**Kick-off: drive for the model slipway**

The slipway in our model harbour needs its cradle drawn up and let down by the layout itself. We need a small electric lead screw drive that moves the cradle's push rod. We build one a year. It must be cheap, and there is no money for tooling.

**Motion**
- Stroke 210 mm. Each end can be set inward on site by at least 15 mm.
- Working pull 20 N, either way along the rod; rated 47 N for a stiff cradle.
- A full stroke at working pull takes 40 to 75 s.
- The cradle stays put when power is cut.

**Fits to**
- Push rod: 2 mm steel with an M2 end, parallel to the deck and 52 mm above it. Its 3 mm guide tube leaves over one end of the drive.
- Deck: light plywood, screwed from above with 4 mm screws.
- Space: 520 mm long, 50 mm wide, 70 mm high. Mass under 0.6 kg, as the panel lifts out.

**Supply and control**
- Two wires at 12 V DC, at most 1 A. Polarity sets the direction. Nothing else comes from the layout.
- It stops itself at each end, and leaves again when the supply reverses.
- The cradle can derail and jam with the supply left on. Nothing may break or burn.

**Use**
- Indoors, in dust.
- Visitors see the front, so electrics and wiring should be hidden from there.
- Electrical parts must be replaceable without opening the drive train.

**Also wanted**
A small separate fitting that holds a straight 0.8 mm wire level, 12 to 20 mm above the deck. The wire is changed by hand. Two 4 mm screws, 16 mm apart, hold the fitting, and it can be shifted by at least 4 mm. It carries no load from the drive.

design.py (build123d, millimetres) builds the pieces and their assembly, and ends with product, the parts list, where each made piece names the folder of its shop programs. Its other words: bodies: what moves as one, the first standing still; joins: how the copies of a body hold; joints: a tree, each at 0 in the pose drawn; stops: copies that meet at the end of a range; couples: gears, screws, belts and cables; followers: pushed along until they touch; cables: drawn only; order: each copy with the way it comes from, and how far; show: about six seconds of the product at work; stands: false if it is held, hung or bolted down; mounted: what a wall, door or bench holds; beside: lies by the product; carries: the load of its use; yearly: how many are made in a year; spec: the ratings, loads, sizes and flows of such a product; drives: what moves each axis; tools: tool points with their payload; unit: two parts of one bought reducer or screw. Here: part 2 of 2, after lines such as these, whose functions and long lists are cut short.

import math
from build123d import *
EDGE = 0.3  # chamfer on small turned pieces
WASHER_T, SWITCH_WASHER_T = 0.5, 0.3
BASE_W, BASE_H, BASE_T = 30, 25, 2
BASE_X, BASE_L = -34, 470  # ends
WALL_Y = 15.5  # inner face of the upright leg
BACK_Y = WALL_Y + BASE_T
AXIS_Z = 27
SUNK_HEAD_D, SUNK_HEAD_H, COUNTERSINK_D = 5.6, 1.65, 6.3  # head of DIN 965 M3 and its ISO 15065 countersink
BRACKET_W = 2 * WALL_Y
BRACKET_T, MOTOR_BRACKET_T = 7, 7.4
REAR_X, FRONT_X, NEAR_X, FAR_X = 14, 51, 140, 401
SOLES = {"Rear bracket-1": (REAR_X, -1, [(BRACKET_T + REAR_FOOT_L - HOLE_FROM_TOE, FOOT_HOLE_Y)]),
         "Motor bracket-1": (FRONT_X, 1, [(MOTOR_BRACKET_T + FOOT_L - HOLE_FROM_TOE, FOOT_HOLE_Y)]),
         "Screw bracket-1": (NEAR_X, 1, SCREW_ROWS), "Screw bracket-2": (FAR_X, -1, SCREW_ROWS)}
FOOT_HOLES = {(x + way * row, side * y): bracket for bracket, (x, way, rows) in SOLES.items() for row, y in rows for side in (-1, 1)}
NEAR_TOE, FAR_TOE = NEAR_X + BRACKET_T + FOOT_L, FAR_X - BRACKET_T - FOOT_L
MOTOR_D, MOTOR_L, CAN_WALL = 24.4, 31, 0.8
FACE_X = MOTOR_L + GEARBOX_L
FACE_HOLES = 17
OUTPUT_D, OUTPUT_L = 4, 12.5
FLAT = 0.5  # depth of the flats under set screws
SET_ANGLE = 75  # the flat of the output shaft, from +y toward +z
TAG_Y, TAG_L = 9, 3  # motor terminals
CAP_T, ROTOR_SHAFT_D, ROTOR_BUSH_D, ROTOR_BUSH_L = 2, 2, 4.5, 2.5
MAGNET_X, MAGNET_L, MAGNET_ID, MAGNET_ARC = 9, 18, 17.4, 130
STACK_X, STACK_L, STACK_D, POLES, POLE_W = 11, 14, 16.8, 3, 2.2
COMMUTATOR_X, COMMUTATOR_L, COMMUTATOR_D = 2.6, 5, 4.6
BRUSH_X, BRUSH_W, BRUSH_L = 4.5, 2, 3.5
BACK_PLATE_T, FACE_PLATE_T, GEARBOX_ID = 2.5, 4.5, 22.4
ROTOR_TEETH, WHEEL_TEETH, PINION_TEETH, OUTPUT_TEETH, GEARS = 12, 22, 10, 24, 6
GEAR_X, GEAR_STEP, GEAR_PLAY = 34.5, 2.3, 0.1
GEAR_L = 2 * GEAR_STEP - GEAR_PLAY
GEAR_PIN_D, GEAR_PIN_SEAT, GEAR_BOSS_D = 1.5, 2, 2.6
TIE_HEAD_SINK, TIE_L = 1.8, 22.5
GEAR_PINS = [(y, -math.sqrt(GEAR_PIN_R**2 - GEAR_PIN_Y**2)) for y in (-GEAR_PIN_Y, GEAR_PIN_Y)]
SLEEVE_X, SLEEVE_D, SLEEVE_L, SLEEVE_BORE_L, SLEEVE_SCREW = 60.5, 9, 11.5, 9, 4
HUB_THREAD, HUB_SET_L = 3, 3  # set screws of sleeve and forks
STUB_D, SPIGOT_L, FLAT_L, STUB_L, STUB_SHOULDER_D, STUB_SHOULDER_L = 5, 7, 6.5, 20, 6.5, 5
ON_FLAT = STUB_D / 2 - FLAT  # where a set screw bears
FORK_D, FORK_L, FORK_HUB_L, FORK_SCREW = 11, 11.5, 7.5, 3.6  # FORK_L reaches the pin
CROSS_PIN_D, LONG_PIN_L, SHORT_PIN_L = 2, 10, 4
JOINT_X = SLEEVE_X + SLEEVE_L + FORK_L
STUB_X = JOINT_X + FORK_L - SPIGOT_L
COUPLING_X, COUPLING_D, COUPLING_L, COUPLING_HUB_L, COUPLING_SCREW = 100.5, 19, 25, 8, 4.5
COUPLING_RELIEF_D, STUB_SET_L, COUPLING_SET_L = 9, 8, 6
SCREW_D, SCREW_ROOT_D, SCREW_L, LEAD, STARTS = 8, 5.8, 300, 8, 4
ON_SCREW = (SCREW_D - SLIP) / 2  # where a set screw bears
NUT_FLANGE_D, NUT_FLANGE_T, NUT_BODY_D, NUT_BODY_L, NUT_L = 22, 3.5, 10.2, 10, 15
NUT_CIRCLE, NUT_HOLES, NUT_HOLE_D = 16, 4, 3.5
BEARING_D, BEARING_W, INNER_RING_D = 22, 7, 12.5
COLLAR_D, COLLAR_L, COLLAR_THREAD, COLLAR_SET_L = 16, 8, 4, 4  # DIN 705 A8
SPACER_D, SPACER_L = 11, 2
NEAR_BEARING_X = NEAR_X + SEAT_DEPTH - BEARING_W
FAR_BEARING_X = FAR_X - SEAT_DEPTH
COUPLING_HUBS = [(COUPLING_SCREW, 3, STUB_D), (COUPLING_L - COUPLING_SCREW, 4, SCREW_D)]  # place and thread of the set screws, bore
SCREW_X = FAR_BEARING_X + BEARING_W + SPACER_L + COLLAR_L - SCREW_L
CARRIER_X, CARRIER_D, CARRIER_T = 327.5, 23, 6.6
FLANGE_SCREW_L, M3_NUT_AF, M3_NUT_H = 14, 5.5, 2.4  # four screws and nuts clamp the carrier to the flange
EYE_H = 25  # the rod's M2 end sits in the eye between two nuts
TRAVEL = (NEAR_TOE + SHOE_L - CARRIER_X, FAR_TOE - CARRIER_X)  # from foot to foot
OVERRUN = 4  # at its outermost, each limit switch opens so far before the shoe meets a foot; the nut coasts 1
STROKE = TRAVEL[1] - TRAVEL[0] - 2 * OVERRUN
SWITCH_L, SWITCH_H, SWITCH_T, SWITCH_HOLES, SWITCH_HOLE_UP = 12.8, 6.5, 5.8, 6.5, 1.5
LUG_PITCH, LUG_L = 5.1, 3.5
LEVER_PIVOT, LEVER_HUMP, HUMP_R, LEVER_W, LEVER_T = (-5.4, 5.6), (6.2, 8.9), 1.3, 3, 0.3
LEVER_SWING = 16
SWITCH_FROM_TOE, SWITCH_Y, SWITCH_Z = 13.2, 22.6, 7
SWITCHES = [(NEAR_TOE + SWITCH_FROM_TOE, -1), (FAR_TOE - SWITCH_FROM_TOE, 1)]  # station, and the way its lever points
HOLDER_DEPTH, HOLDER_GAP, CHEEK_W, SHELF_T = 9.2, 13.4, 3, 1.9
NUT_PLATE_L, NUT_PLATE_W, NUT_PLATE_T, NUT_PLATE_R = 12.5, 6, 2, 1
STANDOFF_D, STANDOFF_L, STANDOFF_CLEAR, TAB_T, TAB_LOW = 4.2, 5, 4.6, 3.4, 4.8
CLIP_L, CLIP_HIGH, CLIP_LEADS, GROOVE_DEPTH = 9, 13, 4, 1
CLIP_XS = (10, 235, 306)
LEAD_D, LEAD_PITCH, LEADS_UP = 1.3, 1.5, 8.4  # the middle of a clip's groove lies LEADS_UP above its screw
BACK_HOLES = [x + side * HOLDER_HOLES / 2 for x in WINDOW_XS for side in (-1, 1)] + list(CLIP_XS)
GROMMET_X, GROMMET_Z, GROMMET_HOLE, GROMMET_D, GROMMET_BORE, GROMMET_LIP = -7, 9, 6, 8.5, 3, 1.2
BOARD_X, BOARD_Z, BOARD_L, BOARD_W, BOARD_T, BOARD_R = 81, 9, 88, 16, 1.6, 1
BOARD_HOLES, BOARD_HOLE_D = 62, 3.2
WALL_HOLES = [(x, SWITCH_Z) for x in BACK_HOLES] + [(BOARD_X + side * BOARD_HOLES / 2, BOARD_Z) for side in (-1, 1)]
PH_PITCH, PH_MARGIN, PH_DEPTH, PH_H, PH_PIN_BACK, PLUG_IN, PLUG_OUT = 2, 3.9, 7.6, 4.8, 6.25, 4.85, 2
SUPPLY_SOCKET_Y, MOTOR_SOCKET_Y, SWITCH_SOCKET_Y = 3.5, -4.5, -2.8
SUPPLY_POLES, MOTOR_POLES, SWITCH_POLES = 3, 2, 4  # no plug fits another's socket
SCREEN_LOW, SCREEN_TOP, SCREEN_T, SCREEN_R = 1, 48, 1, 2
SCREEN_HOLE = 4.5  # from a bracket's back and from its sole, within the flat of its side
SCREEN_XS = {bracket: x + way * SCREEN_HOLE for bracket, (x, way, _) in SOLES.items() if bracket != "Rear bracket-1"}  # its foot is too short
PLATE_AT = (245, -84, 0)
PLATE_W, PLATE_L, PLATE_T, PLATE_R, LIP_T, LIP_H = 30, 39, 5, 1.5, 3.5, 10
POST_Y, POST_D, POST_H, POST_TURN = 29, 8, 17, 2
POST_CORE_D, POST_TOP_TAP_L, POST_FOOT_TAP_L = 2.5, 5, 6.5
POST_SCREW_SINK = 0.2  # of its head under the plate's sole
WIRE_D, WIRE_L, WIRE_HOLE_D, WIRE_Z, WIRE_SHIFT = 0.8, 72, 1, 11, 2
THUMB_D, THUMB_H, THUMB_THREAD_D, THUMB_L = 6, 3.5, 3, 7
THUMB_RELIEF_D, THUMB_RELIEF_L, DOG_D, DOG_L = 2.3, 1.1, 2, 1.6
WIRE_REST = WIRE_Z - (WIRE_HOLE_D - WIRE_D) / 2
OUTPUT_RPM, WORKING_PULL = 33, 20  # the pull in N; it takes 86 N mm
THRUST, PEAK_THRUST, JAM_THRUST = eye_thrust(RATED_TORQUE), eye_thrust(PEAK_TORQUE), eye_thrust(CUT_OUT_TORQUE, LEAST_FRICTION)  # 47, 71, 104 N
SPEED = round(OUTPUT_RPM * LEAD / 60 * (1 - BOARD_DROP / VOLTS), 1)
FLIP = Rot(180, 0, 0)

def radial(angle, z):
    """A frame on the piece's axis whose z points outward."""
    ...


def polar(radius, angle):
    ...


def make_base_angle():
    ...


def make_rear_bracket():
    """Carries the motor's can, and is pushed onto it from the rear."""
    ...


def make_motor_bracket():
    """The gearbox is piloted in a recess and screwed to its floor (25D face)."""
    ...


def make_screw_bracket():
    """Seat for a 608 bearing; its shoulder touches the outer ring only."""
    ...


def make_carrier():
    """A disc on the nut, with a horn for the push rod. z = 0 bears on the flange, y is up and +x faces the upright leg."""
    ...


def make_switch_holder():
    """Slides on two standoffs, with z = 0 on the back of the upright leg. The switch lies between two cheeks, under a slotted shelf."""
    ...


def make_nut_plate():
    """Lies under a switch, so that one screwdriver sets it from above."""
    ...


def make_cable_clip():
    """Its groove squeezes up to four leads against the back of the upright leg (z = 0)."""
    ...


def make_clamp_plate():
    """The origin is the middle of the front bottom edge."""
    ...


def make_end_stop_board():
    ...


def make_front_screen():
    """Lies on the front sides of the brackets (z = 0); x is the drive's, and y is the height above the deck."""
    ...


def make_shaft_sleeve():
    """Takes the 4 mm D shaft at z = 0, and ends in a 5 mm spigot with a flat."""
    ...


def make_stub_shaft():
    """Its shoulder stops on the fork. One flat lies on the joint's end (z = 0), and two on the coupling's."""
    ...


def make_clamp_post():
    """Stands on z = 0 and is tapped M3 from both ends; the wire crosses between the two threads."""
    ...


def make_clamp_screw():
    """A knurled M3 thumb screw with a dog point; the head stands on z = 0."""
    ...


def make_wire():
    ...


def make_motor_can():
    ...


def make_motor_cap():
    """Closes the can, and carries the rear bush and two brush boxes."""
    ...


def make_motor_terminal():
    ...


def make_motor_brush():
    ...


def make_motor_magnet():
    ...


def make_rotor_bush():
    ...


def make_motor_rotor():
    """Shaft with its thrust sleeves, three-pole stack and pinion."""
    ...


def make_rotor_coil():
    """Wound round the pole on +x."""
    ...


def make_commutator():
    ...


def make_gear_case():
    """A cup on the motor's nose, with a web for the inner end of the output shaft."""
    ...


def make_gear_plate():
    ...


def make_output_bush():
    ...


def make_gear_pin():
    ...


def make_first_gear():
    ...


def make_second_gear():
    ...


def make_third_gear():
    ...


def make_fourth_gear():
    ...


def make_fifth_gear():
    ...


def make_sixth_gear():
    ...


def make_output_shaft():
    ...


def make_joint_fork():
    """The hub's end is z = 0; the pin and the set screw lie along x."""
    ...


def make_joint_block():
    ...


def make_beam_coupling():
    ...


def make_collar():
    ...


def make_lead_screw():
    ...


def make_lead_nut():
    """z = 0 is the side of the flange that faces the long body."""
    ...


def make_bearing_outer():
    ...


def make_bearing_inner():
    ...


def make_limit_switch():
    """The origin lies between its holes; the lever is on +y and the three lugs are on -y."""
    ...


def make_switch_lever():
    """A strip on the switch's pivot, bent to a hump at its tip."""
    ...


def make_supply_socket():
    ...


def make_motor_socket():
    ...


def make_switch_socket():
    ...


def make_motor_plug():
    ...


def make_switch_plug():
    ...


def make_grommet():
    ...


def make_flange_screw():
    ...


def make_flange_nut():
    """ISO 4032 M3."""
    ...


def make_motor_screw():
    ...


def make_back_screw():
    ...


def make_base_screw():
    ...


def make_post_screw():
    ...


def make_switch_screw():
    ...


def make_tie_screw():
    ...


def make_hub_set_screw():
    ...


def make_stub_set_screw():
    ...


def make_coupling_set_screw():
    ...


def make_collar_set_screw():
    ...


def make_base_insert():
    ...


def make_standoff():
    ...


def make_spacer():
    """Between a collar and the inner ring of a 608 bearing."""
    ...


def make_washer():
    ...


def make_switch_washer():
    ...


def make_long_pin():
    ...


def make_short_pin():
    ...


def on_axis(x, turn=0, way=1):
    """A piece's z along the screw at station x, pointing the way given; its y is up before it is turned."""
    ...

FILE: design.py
def on_back(x, z, out=0):
    """A piece's z pointing away from the back of the upright leg, its y up."""
    return Location(Plane((x, BACK_Y + out, z), (-1, 0, 0), (0, 1, 0)))


def switch_place(x, way):
    return Location(Plane((x, SWITCH_Y, SWITCH_Z), (way, 0, 0), (0, 0, -way)))


def gear_turns():
    """The angle of the rotor and of each stepped gear that puts its teeth in mesh, from the output shaft back."""
    centre, turn, teeth, turns = (0, 0), SET_ANGLE, OUTPUT_TEETH, []
    for driver, pinion in [(GEAR_PINS[k % 2], PINION_TEETH) for k in reversed(range(GEARS))] + [((0, 0), ROTOR_TEETH)]:
        line = math.degrees(math.atan2(driver[1] - centre[1], driver[0] - centre[0]))
        centre, turn, teeth = driver, (line + 180 + 180 / pinion - (turn - line) * teeth / pinion) % 360, WHEEL_TEETH
        turns.insert(0, turn)
    return turns


ROTOR_TURN, *GEAR_TURNS = gear_turns()
GEAR_PLACES = [on_axis(GEAR_X + k * GEAR_STEP) * Pos(GEAR_PINS[k % 2]) * Rot(0, 0, turn) for k, turn in enumerate(GEAR_TURNS)]
MOTOR, ROTOR, CARRIAGE = on_axis(0), on_axis(0, ROTOR_TURN), on_axis(CARRIER_X)
SLEEVE, JOINT, COUPLING = on_axis(SLEEVE_X, SET_ANGLE), on_axis(JOINT_X, SET_ANGLE), on_axis(COUPLING_X, SET_ANGLE)
FORKS = [on_axis(JOINT_X - FORK_L, SET_ANGLE), on_axis(JOINT_X + FORK_L, SET_ANGLE - 90, -1)]
SPACERS = [on_axis(NEAR_BEARING_X, SET_ANGLE + 180, -1), on_axis(FAR_BEARING_X + BEARING_W, SET_ANGLE + 90)]
COLLARS = [place * Pos(0, 0, SPACER_L) for place in SPACERS]
FLANGE_HOLES = [CARRIAGE * Rot(0, 0, 360 * k / NUT_HOLES) * Pos(0, NUT_CIRCLE / 2) for k in range(NUT_HOLES)]
SWITCH_SCREWS = [Pos(x + side * SWITCH_HOLES / 2, SWITCH_Y, SWITCH_Z + SWITCH_T / 2 + SHELF_T) for x, _ in SWITCHES for side in (-1, 1)]
BOARD = on_back(BOARD_X, BOARD_Z, STANDOFF_L - BASE_T)
BOARD_SCREWS = [BOARD * Pos(side * BOARD_HOLES / 2, 0, BOARD_T) for side in (-1, 1)]
SUPPLY_SOCKET = BOARD * Pos(BOARD_L / 2, SUPPLY_SOCKET_Y, BOARD_T)
MOTOR_SOCKET = BOARD * Pos(BOARD_L / 2, MOTOR_SOCKET_Y, BOARD_T)
SWITCH_SOCKET = BOARD * Pos(-BOARD_L / 2, SWITCH_SOCKET_Y, BOARD_T) * Rot(0, 0, 180)
SCREEN = Location(Plane.XZ.offset(BRACKET_W / 2))
SCREEN_HOLES = [SCREEN * Pos(x, BASE_T + SCREEN_HOLE, 0) for x in SCREEN_XS.values()]
PLATE = Pos(PLATE_AT)
POST = PLATE * Pos(0, POST_Y, PLATE_T) * Rot(0, 0, POST_TURN)

if __name__ == "__main__":
    screw_bracket, joint_fork, collar = make_screw_bracket(), make_joint_fork(), make_collar()
    switch_holder, cable_clip, nut_plate = make_switch_holder(), make_cable_clip(), make_nut_plate()
    limit_switch, switch_lever = make_limit_switch(), make_switch_lever()
    motor_terminal, motor_brush, motor_magnet = make_motor_terminal(), make_motor_brush(), make_motor_magnet()
    rotor_bush, rotor_coil, gear_pin = make_rotor_bush(), make_rotor_coil(), make_gear_pin()
    bearing_outer, bearing_inner, short_pin, tie_screw = make_bearing_outer(), make_bearing_inner(), make_short_pin(), make_tie_screw()
    base_screw, base_insert, switch_screw, switch_washer = make_base_screw(), make_base_insert(), make_switch_screw(), make_switch_washer()
    motor_screw, back_screw, standoff, washer = make_motor_screw(), make_back_screw(), make_standoff(), make_washer()
    flange_screw, hub_set_screw, stub_set_screw = make_flange_screw(), make_hub_set_screw(), make_stub_set_screw()
    coupling_set_screw, collar_set_screw = make_coupling_set_screw(), make_collar_set_screw()
    spacer, flange_nut = make_spacer(), make_flange_nut()

    assembly = Compound(children=[
        Location() * make_base_angle(),  # Base angle-1
        on_axis(REAR_X, way=-1) * make_rear_bracket(),  # Rear bracket-1
        on_axis(FRONT_X) * make_motor_bracket(),  # Motor bracket-1
        on_axis(NEAR_X) * screw_bracket,  # Screw bracket-1
        on_axis(FAR_X, way=-1) * screw_bracket,  # Screw bracket-2
        *[Pos(x, y, BASE_T) * FLIP * base_insert for x, y in FOOT_HOLES],  # Base insert
        *[Pos(x, y, 0) * FLIP * base_screw for x, y in FOOT_HOLES],  # Base screw
        MOTOR * make_motor_can(),  # Motor can-1
        MOTOR * make_motor_cap(),  # Motor cap-1
        *[MOTOR * Pos(y, 0) * motor_terminal for y in (-TAG_Y, TAG_Y)],  # Motor terminal
        *[on_axis(BRUSH_X, turn) * Pos(COMMUTATOR_D / 2, 0) * motor_brush for turn in (0, 180)],  # Motor brush
        *[on_axis(MAGNET_X, turn - MAGNET_ARC / 2) * motor_magnet for turn in (90, 270)],  # Motor magnet
        *[on_axis(x) * rotor_bush for x in (CAP_T - ROTOR_BUSH_L, MOTOR_L - CAN_WALL)],  # Rotor bush
        ROTOR * make_motor_rotor(),  # Motor rotor-1
        *[on_axis(STACK_X + STACK_L / 2, ROTOR_TURN + 360 * k / POLES) * rotor_coil for k in range(POLES)],  # Rotor coil
        on_axis(COMMUTATOR_X, ROTOR_TURN) * make_commutator(),  # Commutator-1
        MOTOR * make_gear_case(),  # Gear case-1
        MOTOR * make_gear_plate(),  # Gear plate-1
        on_axis(FACE_X - FACE_PLATE_T) * make_output_bush(),  # Output bush-1
        *[on_axis(MOTOR_L + BACK_PLATE_T - GEAR_PIN_SEAT) * Pos(pin) * gear_pin for pin in GEAR_PINS],  # Gear pin
        GEAR_PLACES[0] * make_first_gear(),  # First gear-1
        GEAR_PLACES[1] * make_second_gear(),  # Second gear-1
        GEAR_PLACES[2] * make_third_gear(),  # Third gear-1
        GEAR_PLACES[3] * make_fourth_gear(),  # Fourth gear-1
        GEAR_PLACES[4] * make_fifth_gear(),  # Fifth gear-1
        GEAR_PLACES[5] * make_sixth_gear(),  # Sixth gear-1
        on_axis(0, SET_ANGLE) * make_output_shaft(),  # Output shaft-1
        *[on_axis(FACE_X - TIE_HEAD_SINK) * Pos(side * FACE_HOLES / 2, 0) * tie_screw for side in (-1, 1)],  # Tie screw
        *[on_axis(FRONT_X + MOTOR_BRACKET_T) * Pos(0, side * FACE_HOLES / 2) * motor_screw for side in (-1, 1)],  # Motor screw
        SLEEVE * make_shaft_sleeve(),  # Shaft sleeve-1
        SLEEVE * radial(0, SLEEVE_SCREW) * Pos(0, 0, OUTPUT_D / 2 - FLAT + HUB_SET_L) * hub_set_screw,  # Hub set screw-1
        *[place * joint_fork for place in FORKS],  # Joint fork
        *[place * radial(0, FORK_SCREW) * Pos(0, 0, ON_FLAT + HUB_SET_L) * hub_set_screw for place in FORKS],  # Hub set screw
        JOINT * make_joint_block(),  # Joint block-1
        JOINT * radial(0, 0) * Pos(0, 0, -LONG_PIN_L / 2) * make_long_pin(),  # Long pin-1
        *[JOINT * radial(angle, 0) * Pos(0, 0, FORK_D / 2 - EDGE - SHORT_PIN_L) * short_pin for angle in (90, 270)],  # Short pin
        on_axis(STUB_X, SET_ANGLE) * make_stub_shaft(),  # Stub shaft-1
        COUPLING * make_beam_coupling(),  # Beam coupling-1
        *[COUPLING * radial(angle, COUPLING_SCREW) * Pos(0, 0, ON_FLAT + STUB_SET_L) * stub_set_screw for angle in (0, 90)],  # Stub set screw
        *[COUPLING * radial(angle, COUPLING_L - COUPLING_SCREW) * Pos(0, 0, ON_SCREW + COUPLING_SET_L) * coupling_set_screw for angle in (0, 90)],  # Coupling set screw
        on_axis(SCREW_X) * make_lead_screw(),  # Lead screw-1
        *[on_axis(x) * bearing_outer for x in (NEAR_BEARING_X, FAR_BEARING_X)],  # Bearing outer
        *[on_axis(x) * bearing_inner for x in (NEAR_BEARING_X, FAR_BEARING_X)],  # Bearing inner
        *[place * spacer for place in SPACERS],  # Spacer
        *[place * collar for place in COLLARS],  # Collar
        *[place * radial(0, COLLAR_L / 2) * Pos(0, 0, ON_SCREW + COLLAR_SET_L) * collar_set_screw for place in COLLARS],  # Collar set screw
        CARRIAGE * make_lead_nut(),  # Lead nut-1
        CARRIAGE * make_carrier(),  # Carrier-1
        *[place * Pos(0, 0, NUT_FLANGE_T) * flange_screw for place in FLANGE_HOLES],  # Flange screw
        *[place * Pos(0, 0, -CARRIER_T - M3_NUT_H) * flange_nut for place in FLANGE_HOLES],  # Flange nut
        *[on_back(x, z, -BASE_T) * standoff for x, z in WALL_HOLES],  # Standoff
        *[on_back(x, SWITCH_Z) * switch_holder for x, _ in SWITCHES],  # Switch holder
        *[switch_place(x, way) * limit_switch for x, way in SWITCHES],  # Limit switch
        *[switch_place(x, way) * switch_lever for x, way in SWITCHES],  # Switch lever
        *[Pos(x, SWITCH_Y, SWITCH_Z - SWITCH_T / 2 - NUT_PLATE_T) * nut_plate for x, _ in SWITCHES],  # Nut plate
        *[place * switch_washer for place in SWITCH_SCREWS],  # Switch washer
        *[place * Pos(0, 0, SWITCH_WASHER_T) * switch_screw for place in SWITCH_SCREWS],  # Switch screw
        *[on_back(x, SWITCH_Z) * cable_clip for x in CLIP_XS],  # Cable clip
        *[on_back(x, SWITCH_Z, TAB_T) * washer for x in BACK_HOLES],  # Washer
        *[on_back(x, SWITCH_Z, TAB_T + WASHER_T) * back_screw for x in BACK_HOLES],  # Back screw
        on_back(GROMMET_X, GROMMET_Z) * make_grommet(),  # Grommet-1
        BOARD * make_end_stop_board(),  # End stop board-1
        *[place * back_screw for place in BOARD_SCREWS],  # Back screw
        SUPPLY_SOCKET * make_supply_socket(),  # Supply socket-1
        MOTOR_SOCKET * make_motor_socket(),  # Motor socket-1
        MOTOR_SOCKET * make_motor_plug(),  # Motor plug-1
        SWITCH_SOCKET * make_switch_socket(),  # Switch socket-1
        SWITCH_SOCKET * make_switch_plug(),  # Switch plug-1
        SCREEN * make_front_screen(),  # Front screen-1
        *[place * base_insert for place in SCREEN_HOLES],  # Base insert
        *[place * Pos(0, 0, SCREEN_T) * back_screw for place in SCREEN_HOLES],  # Back screw
        PLATE * make_clamp_plate(),  # Clamp plate-1
        POST * make_clamp_post(),  # Clamp post-1
        PLATE * Pos(0, POST_Y, POST_SCREW_SINK) * FLIP * make_post_screw(),  # Post screw-1
        POST * Pos(WIRE_SHIFT, 0, WIRE_REST) * make_wire(),  # Wire-1
        POST * Pos(0, 0, WIRE_REST + WIRE_D / 2 + THUMB_L) * make_clamp_screw(),  # Clamp screw-1
    ])

# ---------------------------------------------------------------- product


def copies(name, last, first=1):
    return [f"{name}-{k}" for k in range(first, last + 1)]


def under(name, *brackets):
    """The inserts or screws in the soles of those brackets."""
    return [f"{name}-{k}" for k, bracket in enumerate(FOOT_HOLES.values(), 1) if bracket in brackets]


def set_thread(d, angle, z, outside_d, bore):
    """The tapped hole for a set screw in a bought hub."""
    start, end = ([*polar(across / 2, math.radians(angle)), z] for across in (outside_d, bore))
    return {"male": False, "d": d, "pitch": {3: 0.5, 4: 0.7}[d], "from": start, "to": end}


def outward(angle):
    """The direction away from the screw's axis."""
    return [0, *polar(1, math.radians(angle))]


def put(names, way, travel):
    return {"put": [names] if isinstance(names, str) else names, "from": way, "travel": travel}


def plug_pole(socket, poles, k):
    return tuple((socket * Pos(PLUG_OUT, (k - (poles + 1) / 2) * PH_PITCH, PH_H / 2)).position)


def lead(colour, *points):
    return {"d": LEAD_D, "finish": f"{colour} plastic", "through": [["frame", list(at), list(way)] for at, way in points]}


def in_lane(x, lane, out=0):
    """A point of a lead along the back of the upright leg; the lanes count from below."""
    return (x, BACK_Y + out + LEAD_D / 2, SWITCH_Z + LEADS_UP + (lane - (CLIP_LEADS + 1) / 2) * LEAD_PITCH)


def in_clip(x, lane, way):
    """A lead's way through the clip at x."""
    return [(in_lane(x + side * way[0] * (CLIP_L / 2 + 1), lane), way) for side in (-1, 1)]


def motor_lead(colour, pole, side):
    """From the motor plug through the first clip and the grommet to the terminal on that side."""
    z = GROMMET_Z + side * LEAD_PITCH / 2
    return lead(colour, (plug_pole(MOTOR_SOCKET, MOTOR_POLES, pole), LEFT), *in_clip(CLIP_XS[0], pole, LEFT), ((GROMMET_X + 4, BACK_Y + 6, z), LEFT),
                ((GROMMET_X, BACK_Y + 1, z), FRONT), ((GROMMET_X, WALL_Y - 1, z), FRONT), ((1 - TAG_L, side * TAG_Y, AXIS_Z - 1), (1, 2 * side - 2, 5)))


def switch_lead(colour, pole, x, side, clips):
    """From the switch plug over the near holder and through the clips to the first (side -1) or last lug of the switch at x.

    It comes to the switch from the middle of the stroke, so that it slackens as the holder is set inward.
    """
    lane, y = CLIP_LEADS + 1 - pole, SWITCH_Y + SWITCH_HOLE_UP + LUG_L - 0.2
    run = [(in_lane(NEAR_X + BRACKET_T, lane, TAB_T), RIGHT), (in_lane(NEAR_TOE + BRACKET_T, lane), RIGHT),
           *[stop for clip in clips for stop in in_clip(clip, lane, RIGHT)]]
    way = RIGHT if x > clips[-1] else LEFT
    further = side == way[0]
    z = SWITCH_Z + 2 * further  # over the other lugs
    (last_x, last_y, last_z), _ = run[-1]
    across = Vector(0, y - last_y, z - last_z)
    turn = [((last_x + across.length / 2, (y + last_y) / 2, (z + last_z) / 2), tuple(across)), ((last_x, y, z), LEFT)] if way == LEFT else []
    lug, cheek = x + side * LUG_PITCH, x - way[0] * (HOLDER_GAP / 2 + CHEEK_W)
    end = [((x, y, z), way), ((lug, y, SWITCH_Z + 0.9), (way[0], 0, -1))] if further else [((lug, y, z), way)]
    return lead(colour, (plug_pole(SWITCH_SOCKET, SWITCH_POLES, pole), RIGHT), *run, *turn, ((cheek, y, z), way), *end)


LEFT, RIGHT, FRONT, BEHIND, BELOW, ABOVE = (-1, 0, 0), (1, 0, 0), (0, -1, 0), (0, 1, 0), (0, 0, -1), (0, 0, 1)
EYE = [CARRIER_X - CARRIER_T / 2, 0, AXIS_Z + EYE_H]
GEARMOTOR = "gearmotor 25D x 56L, 12 V 2.1 A stall, 33 rpm, spur gearbox 227:1"
SCREW_SET = "lead screw Tr8 x 8 (P2) x 300, stainless, with brass flange nut"
UNIVERSAL_JOINT = "universal joint for model boats, 11 x 23, bores 5, steel, M3 set screws"
SWITCH = "micro switch D2F-L3-D, lever, solder lugs, 30 V 2 A, wired normally closed"
GEAR_NAMES = [f"{rank} gear" for rank in ("First", "Second", "Third", "Fourth", "Fifth", "Sixth")]
GEAR_COPIES = [f"{name}-1" for name in GEAR_NAMES]
ROTOR_COPIES = ["Motor rotor-1", *copies("Rotor coil", POLES), "Commutator-1"]
GEARMOTOR_COPIES = ["Motor can-1", "Motor cap-1", *copies("Motor terminal", 2), *copies("Motor brush", 2), *copies("Motor magnet", 2),
                    *copies("Rotor bush", 2), *ROTOR_COPIES, "Gear case-1", "Gear plate-1", "Output bush-1", *copies("Gear pin", 2),
                    *GEAR_COPIES, "Output shaft-1", *copies("Tie screw", 2)]
JOINT_COPIES = [*copies("Joint fork", 2), "Joint block-1", "Long pin-1", *copies("Short pin", 2)]
RED = "#c8281e plastic"
SCREEN_INSERTS = {bracket: f"Base insert-{k}" for k, bracket in enumerate(SCREEN_XS, len(FOOT_HOLES) + 1)}

product = {
    "name": "Lead screw drive for a model slipway",
    "yearly": 1,
    "pieces": {
        "Base angle": {"folder": "base_angle", "material": "aluminium 6063-T6", "finish": "aluminium"},
        "Front screen": {"folder": "front_screen", "material": "aluminium 6061-T6", "finish": "aluminium"},
        "Rear bracket": {"folder": "rear_bracket", "material": "PETG", "finish": RED},
        "Motor bracket": {"folder": "motor_bracket", "material": "PETG", "finish": RED},
        "Screw bracket": {"folder": "screw_bracket", "material": "PETG", "finish": RED},
        "Carrier": {"folder": "carrier", "material": "PETG", "finish": RED},
        "Switch holder": {"folder": "switch_holder", "material": "PETG", "finish": "grey plastic"},
        "Nut plate": {"folder": "nut_plate", "material": "stainless steel 304", "finish": "stainless steel"},
        "Cable clip": {"folder": "cable_clip", "material": "PETG", "finish": "grey plastic"},
        "Clamp plate": {"folder": "clamp_plate", "material": "PETG", "finish": RED},
        "Shaft sleeve": {"folder": "shaft_sleeve", "material": "stainless steel 303", "finish": "stainless steel"},
        "Stub shaft": {"folder": "stub_shaft", "material": "stainless steel 303", "finish": "stainless steel"},
        "Clamp post": {"folder": "clamp_post", "material": "brass C360", "finish": "brass", "threads": [
            {"male": False, "d": THUMB_THREAD_D, "pitch": 0.5, "from": [0, 0, POST_H], "to": [0, 0, POST_H - POST_TOP_TAP_L]},
            {"male": False, "d": THUMB_THREAD_D, "pitch": 0.5, "from": [0, 0, 0], "to": [0, 0, POST_FOOT_TAP_L]}]},
        "Clamp screw": {"folder": "clamp_screw", "material": "brass C360", "finish": "brass", "threads": [
            {"male": True, "d": THUMB_THREAD_D, "pitch": 0.5, "from": [0, 0, -THUMB_RELIEF_L], "to": [0, 0, DOG_L - THUMB_L]}]},
        "Wire": {"folder": "wire", "material": "stainless spring steel 301", "finish": "steel"},
        "End stop board": {"folder": "end_stop_board", "material": "FR4", "finish": "green plastic"},
        "Motor can": {"bought": GEARMOTOR, "material": "steel DC01", "finish": "zinc steel", "grams": 17},
        "Motor cap": {"bought": GEARMOTOR, "material": "PA6-GF30", "finish": "black plastic", "grams": 2},
        "Motor terminal": {"bought": GEARMOTOR, "material": "brass C260", "finish": "brass", "grams": 0.05},
        "Motor brush": {"bought": GEARMOTOR, "material": "carbon", "finish": "black plastic", "grams": 0.05},
        "Motor magnet": {"bought": GEARMOTOR, "material": "ferrite", "finish": "dark grey plastic", "grams": 5.5},
        "Rotor bush": {"bought": GEARMOTOR, "material": "sintered bronze", "finish": "bronze", "grams": 0.2},
        "Motor rotor": {"bought": GEARMOTOR, "material": "steel", "finish": "steel", "grams": 13},
        "Rotor coil": {"bought": GEARMOTOR, "material": "copper", "finish": "copper", "grams": 2.5},
        "Commutator": {"bought": GEARMOTOR, "material": "copper", "finish": "copper", "grams": 0.4},
        "Gear case": {"bought": GEARMOTOR, "material": "zinc", "finish": "steel", "grams": 21},
        "Gear plate": {"bought": GEARMOTOR, "material": "zinc", "finish": "steel", "grams": 12, "threads": [
            {"male": False, "d": 3, "pitch": 0.5, "from": [0, y, FACE_X], "to": [0, y, FACE_X - FACE_PLATE_T]} for y in (-FACE_HOLES / 2, FACE_HOLES / 2)]},
        "Output bush": {"bought": GEARMOTOR, "material": "sintered bronze", "finish": "bronze", "grams": 1.2},
        "Gear pin": {"bought": GEARMOTOR, "material": "steel", "finish": "steel", "grams": 0.3},
        **{name: {"bought": GEARMOTOR, "material": "steel", "finish": "blackened steel", "grams": 0.6} for name in GEAR_NAMES},
        "Output shaft": {"bought": GEARMOTOR, "material": "steel", "finish": "steel", "grams": 2.9},
        "Tie screw": {"bought": GEARMOTOR, "material": "steel", "finish": "zinc steel", "grams": 0.5},
        "Joint fork": {"bought": UNIVERSAL_JOINT, "material": "steel", "finish": "stainless steel", "grams": 5.3,
                       "threads": [set_thread(HUB_THREAD, 0, FORK_SCREW, FORK_D, STUB_D)]},
        "Joint block": {"bought": UNIVERSAL_JOINT, "material": "steel", "finish": "stainless steel", "grams": 1.1},
        "Long pin": {"bought": UNIVERSAL_JOINT, "material": "steel", "finish": "steel", "grams": 0.25},
        "Short pin": {"bought": UNIVERSAL_JOINT, "material": "steel", "finish": "steel", "grams": 0.1},
        "Beam coupling": {"bought": "helical beam coupling D19 L25, bores 5 and 8, aluminium, 0.5 N m", "material": "aluminium 6061-T6",
                          "finish": "aluminium", "grams": 13,
                          "threads": [set_thread(d, angle, z, COUPLING_D, bore) for z, d, bore in COUPLING_HUBS for angle in (0, 90)]},
        "Collar": {"bought": "set collar DIN 705 A8, 8 x 16 x 8, stainless", "material": "stainless steel 303", "finish": "steel", "grams": 9,
                   "threads": [set_thread(COLLAR_THREAD, 0, COLLAR_L / 2, COLLAR_D, SCREW_D)]},
        "Spacer": {"bought": "spacer ring 8 x 11 x 2, stainless", "material": "stainless steel 304", "finish": "steel", "grams": 0.7},
        "Lead screw": {"bought": SCREW_SET, "material": "stainless steel 304", "finish": "stainless steel", "grams": 91},
        "Lead nut": {"bought": SCREW_SET, "material": "brass C360", "finish": "brass", "grams": 13},
        "Bearing outer": {"bought": "BEARING 608", "grams": 8.5},  # with balls, cage and shields
        "Bearing inner": {"bought": "BEARING 608", "grams": 3.5},
        "Limit switch": {"bought": SWITCH, "material": "PBT-GF30", "finish": "black plastic", "grams": 0.6},
        "Switch lever": {"bought": SWITCH, "material": "stainless steel 304", "finish": "steel", "grams": 0.1},
        "Supply socket": {"bought": "connector JST S3B-PH-K, 2 A, supply", "material": "PA6", "finish": "white plastic", "grams": 0.2},
        "Motor socket": {"bought": "connector JST S2B-PH-K, 2 A", "material": "PA6", "finish": "white plastic", "grams": 0.2},
        "Switch socket": {"bought": "connector JST S4B-PH-K, 2 A", "material": "PA6", "finish": "white plastic", "grams": 0.3},
        "Motor plug": {"bought": "connector plug JST PHR-2, 2 A", "material": "PA6", "finish": "white plastic", "grams": 0.2},
        "Switch plug": {"bought": "connector plug JST PHR-4, 2 A", "material": "PA6", "finish": "white plastic", "grams": 0.3},
        "Grommet": {"bought": "rubber grommet 3 x 6 x 2", "material": "rubber", "finish": "black rubber", "grams": 0.2},
        # The machine screws and set screws go in with a locking varnish that is safe on PETG.
        **{name: {"bought": f"countersunk screw DIN 965 M3x{length} A2", "material": "stainless steel 304", "finish": "steel", "threads": [
            {"male": True, "d": 3, "pitch": 0.5, "from": [0, 0, -SUNK_HEAD_H], "to": [0, 0, -length]}]}
           for name, length in (("Base screw", 8), ("Post screw", 10))},
        "Base insert": {"bought": "INSERT M3x5.7"},
        "Standoff": {"bought": "STANDOFF M3x5"},  # self-clinching, SO-M3-5
        "Flange screw": {"bought": "ISO7045 M3x14", "finish": "stainless steel"},
        "Flange nut": {"bought": "ISO4032 M3", "finish": "stainless steel"},
        "Motor screw": {"bought": "ISO7380 M3x6", "finish": "blackened steel"},
        "Back screw": {"bought": "ISO7380 M3x5"},
        "Washer": {"bought": "ISO7089 M3"},
        "Switch screw": {"bought": "ISO7045 M2x10"},
        "Switch washer": {"bought": "ISO7089 M2"},
        "Hub set screw": {"bought": "ISO4026 M3x3", "finish": "stainless steel"},
        "Stub set screw": {"bought": "ISO4026 M3x8", "finish": "blackened steel"},
        "Coupling set screw": {"bought": "ISO4026 M4x6", "finish": "blackened steel"},
        "Collar set screw": {"bought": "ISO4026 M4x4", "finish": "blackened steel"},
    },
    "bodies": {
        "frame": ["Base angle-1"],
        "carriage": ["Lead nut-1", "Carrier-1", *copies("Flange screw", NUT_HOLES), *copies("Flange nut", NUT_HOLES)],
        # The universal joint swings on its pins and the coupling flexes; in line they turn as one
        "spindle": ["Output shaft-1", "Shaft sleeve-1", *copies("Hub set screw", 3), *JOINT_COPIES, "Stub shaft-1", "Beam coupling-1",
                    *copies("Stub set screw", 2), *copies("Coupling set screw", 2), "Lead screw-1", *copies("Bearing inner", 2),
                    *copies("Spacer", 2), *copies("Collar", 2), *copies("Collar set screw", 2)],
        **{f"gear {k}": [gear] for k, gear in enumerate(GEAR_COPIES, 1)},
        "rotor": ROTOR_COPIES,
        "near lever": ["Switch lever-1"],
        "far lever": ["Switch lever-2"],
    },
    "joins": [
        *[[insert, bracket, "press"] for bracket in SOLES for insert in under("Base insert", bracket)],  # knurled and melted in
        *[[insert, bracket, "press"] for bracket, insert in SCREEN_INSERTS.items()],
        *[[name, "Base angle-1", "press"] for name in copies("Standoff", len(WALL_HOLES))],  # clinched
        *[[f"Bearing outer-{k}", f"Screw bracket-{k}", "press"] for k in (1, 2)],  # and shut in between shoulder and collar
        *[[f"{name} socket-1", "End stop board-1", "solder"] for name in ("Supply", "Motor", "Switch")],
        *[[f"{name} plug-1", f"{name} socket-1", "press"] for name in ("Motor", "Switch")],  # friction locks, parted by hand
    ],
    "joints": [
        {"name": "travel", "type": "slide", "on": "frame", "moves": "carriage", "at": [CARRIER_X, 0, AXIS_Z], "axis": RIGHT, "range": TRAVEL},
        {"name": "screw", "type": "hinge", "on": "frame", "moves": "spindle", "at": [NEAR_X, 0, AXIS_Z], "axis": RIGHT},
        *[{"name": f"gear {k + 1}", "type": "hinge", "on": "frame", "moves": f"gear {k + 1}", "axis": RIGHT,
           "at": [GEAR_X + k * GEAR_STEP + GEAR_L / 2, GEAR_PINS[k % 2][0], AXIS_Z + GEAR_PINS[k % 2][1]]} for k in range(GEARS)],
        {"name": "rotor", "type": "hinge", "on": "frame", "moves": "rotor", "at": [STACK_X, 0, AXIS_Z], "axis": RIGHT},
        *[{"name": name, "type": "hinge", "on": "frame", "moves": name, "at": tuple((switch_place(x, way) * Pos(LEVER_PIVOT)).position),
           "axis": [0, 0, way], "range": [0, LEVER_SWING]} for name, (x, way) in zip(("near lever", "far lever"), SWITCHES)],
    ],
    "stops": [
        {"joint": "travel", "at": TRAVEL[0], "between": ["Carrier-1", "Screw bracket-1"]},
        {"joint": "travel", "at": TRAVEL[1], "between": ["Carrier-1", "Screw bracket-2"]},
    ],
    # The rotor drives and the carriage follows; the train is counted back from the controlled axis
    "couples": [
        {"follows": "screw", "drive": "travel", "ratio": -360 / LEAD, "between": ["Lead screw-1", "Lead nut-1"], "unit": True},
        {"follows": f"gear {GEARS}", "drive": "screw", "ratio": -OUTPUT_TEETH / PINION_TEETH, "between": [GEAR_COPIES[-1], "Output shaft-1"]},
        *[{"follows": f"gear {k}", "drive": f"gear {k + 1}", "ratio": -WHEEL_TEETH / PINION_TEETH,
           "between": GEAR_COPIES[k - 1:k + 1]} for k in range(GEARS - 1, 0, -1)],
        {"follows": "rotor", "drive": "gear 1", "ratio": -WHEEL_TEETH / ROTOR_TEETH, "between": ["Motor rotor-1", GEAR_COPIES[0]]},
    ],
    "followers": [
        {"joint": "near lever", "between": ["Switch lever-1", "Carrier-1"], "toward": -1},
        {"joint": "far lever", "between": ["Switch lever-2", "Carrier-1"], "toward": -1},
    ],
    # The lead is too steep to lock itself; at rest the gearbox holds the load.
    "drives": [{"joint": "travel", "by": ["Motor can-1", "Motor rotor-1"], "rated": THRUST, "peak": PEAK_THRUST, "speed": SPEED, "brake": False}],
    "tools": [{"on": "Carrier-1", "at": EYE, "payload_kg": 2}],
    # Supply: one rail, 12 V of either polarity, 0.27 A at work, 0.37 A rated and 0.49 A at most, from the layout's accessory decoder to the
    #   supply socket J1. The decoder reverses it, and the layout's emergency stop cuts it. A resettable 0.5 A fuse F1 follows J1.
    # Jam: after under a second at the limit, Q5 or Q6 shuts that direction off until the supply is reversed or has been off for 10 s.
    # Motor: from J2 by a red and a black lead of 0.25 mm2, through a clip and the grommet; C1 and suppressor D3 lie across it.
    #   Red goes to the terminal that runs the carrier to the far end when it is positive.
    # Far limit switch: normally closed, in the black line with current limiter Q1, both bridged by D1; J3 poles 1 and 2, yellow.
    # Near limit switch: normally closed, in the red line with current limiter Q2, both bridged by D2; J3 poles 3 and 4, blue.
    "cables": [
        motor_lead("red", 1, -1),
        motor_lead("black", 2, 1),
        switch_lead("yellow", 1, SWITCHES[1][0], 1, CLIP_XS[1:]),
        switch_lead("yellow", 2, SWITCHES[1][0], -1, CLIP_XS[1:]),
        switch_lead("blue", 3, SWITCHES[0][0], -1, CLIP_XS[1:2]),
        switch_lead("blue", 4, SWITCHES[0][0], 1, CLIP_XS[1:2]),
    ],
    "order": [
        {"put": ["Base angle-1"]},

        put(copies("Standoff", len(WALL_HOLES)), FRONT, 35),
        *[{"group": f"support {k}", "steps": [
            {"put": [f"Screw bracket-{k}"]},
            put(under("Base insert", f"Screw bracket-{k}"), BELOW, 10),
            put(SCREEN_INSERTS[f"Screw bracket-{k}"], FRONT, 10),
            put([f"Bearing outer-{k}", f"Bearing inner-{k}"], way, 15)]} for k, way in ((1, LEFT), (2, RIGHT))],
        put("@support 1", ABOVE, 30),  # the corner of the angle lines up each bracket
        put(under("Base screw", "Screw bracket-1"), BELOW, 10),
        {"group": "screw", "steps": [
            {"put": ["Lead screw-1", "Lead nut-1"]},  # lightly oiled
            put("Carrier-1", LEFT, 230),
            put(copies("Flange screw", NUT_HOLES), RIGHT, 110),
            put(copies("Flange nut", NUT_HOLES), LEFT, 215)]},  # the lead nut's body keeps them from turning
        put("@screw", RIGHT, 40),
        put("@support 2", RIGHT, 25),
        put(under("Base screw", "Screw bracket-2"), BELOW, 10),
        put("Spacer-2", RIGHT, 15),
        put("Collar-2", RIGHT, 15),  # flush with the screw's end
        put("Collar set screw-2", outward(SET_ANGLE + 90), 10),
        put("Spacer-1", LEFT, 30),
        put("Collar-1", LEFT, 30),  # pushed up to its spacer, it takes out the end play between the fixed brackets
        put("Collar set screw-1", outward(SET_ANGLE), 10),
        put("Beam coupling-1", LEFT, 20),
        put("Coupling set screw-1", outward(SET_ANGLE), 10),
        put("Coupling set screw-2", outward(SET_ANGLE + 90), 10),
        {"group": "joint", "steps": [
            {"put": JOINT_COPIES},
            put("Shaft sleeve-1", LEFT, 15),
            put("Hub set screw-2", outward(SET_ANGLE), 10),
            put("Stub shaft-1", RIGHT, 15),
            put("Hub set screw-3", outward(SET_ANGLE + 90), 10)]},
        put("@joint", LEFT, 15),
        {"group": "rear bracket", "steps": [{"put": ["Rear bracket-1"]}, put(under("Base insert", "Rear bracket-1"), BELOW, 10)]},
        {"group": "motor", "steps": [
            {"put": ["Motor bracket-1"]},
            put(under("Base insert", "Motor bracket-1"), BELOW, 10),
            put(SCREEN_INSERTS["Motor bracket-1"], FRONT, 10),
            put(GEARMOTOR_COPIES, LEFT, 25),
            put(copies("Motor screw", 2), RIGHT, 20),
            put("@rear bracket", LEFT, 25)]},
        put("@motor", LEFT, 15),
        put(under("Base screw", "Motor bracket-1", "Rear bracket-1"), BELOW, 10),
        put("Hub set screw-1", outward(SET_ANGLE), 10),
        put("Stub set screw-1", outward(SET_ANGLE), 15),  # these two last, with the output shaft in the middle of its end play
        put("Stub set screw-2", outward(SET_ANGLE + 90), 15),
        put("Grommet-1", BEHIND, 10),  # folded to pass its hole
        *[{"group": f"switch {k}", "steps": [
            {"put": [f"Switch holder-{k}"]},
            put([f"Limit switch-{k}", f"Switch lever-{k}"], BELOW, 12),
            put(f"Nut plate-{k}", BELOW, 10),
            put(copies("Switch washer", 2 * k, 2 * k - 1), ABOVE, 10),
            put(copies("Switch screw", 2 * k, 2 * k - 1), ABOVE, 15)]} for k in (1, 2)],
        put("@switch 1", BEHIND, 15),
        put("@switch 2", BEHIND, 15),
        {"group": "board", "steps": [{"put": ["End stop board-1"]}, put(["Supply socket-1", "Motor socket-1", "Switch socket-1"], BEHIND, 10)]},
        put("@board", BEHIND, 15),
        put(copies("Cable clip", len(CLIP_XS)), BEHIND, 10),
        put(copies("Washer", len(BACK_HOLES)), BEHIND, 10),
        put(copies("Back screw", len(WALL_HOLES)), BEHIND, 15),
        put("Motor plug-1", LEFT, 10),
        put("Switch plug-1", RIGHT, 10),
        put("Front screen-1", FRONT, 15),
        put(copies("Back screw", len(WALL_HOLES) + len(SCREEN_XS), len(WALL_HOLES) + 1), FRONT, 10),
        {"group": "clamp", "steps": [
            {"put": ["Clamp plate-1"]},
            put("Clamp post-1", ABOVE, 15),
            put("Post screw-1", BELOW, 15),
            put("Wire-1", [*polar(1, math.radians(POST_TURN)), 0], 60),
            put("Clamp screw-1", ABOVE, 10)]},
        put("@clamp", ABOVE, 30),
    ],
    "show": [
        {"move": {"travel": TRAVEL[1] - OVERRUN}, "seconds": 1},
        {"move": {"travel": TRAVEL[0] + OVERRUN}, "seconds": 3},
        {"move": {"travel": 0}, "seconds": 2.5},
    ],
    "carries": [{"on": ["Carrier-1"], "newtons": WORKING_PULL, "way": RIGHT}],
    "stands": False,
    "mounted": ["Base angle-1"],
    # The clamp plate with its short wire is a loose fitting of the layout, and carries none of the drive's thrust.
    "beside": ["Clamp plate-1", "Clamp post-1", "Post screw-1", "Wire-1", "Clamp screw-1"],
    "spec": {"grams": 540, "volts": 12, "size": [BASE_L, None, None],
             "work": [{"drive": "travel", "by": "motor", "out": "travel", "travel": STROKE, "newtons": WORKING_PULL, "rated": THRUST}],
             "loads": [{"on": "Carrier-1", "newtons": JAM_THRUST, "way": way, "at": EYE} for way in (LEFT, RIGHT)]},
}
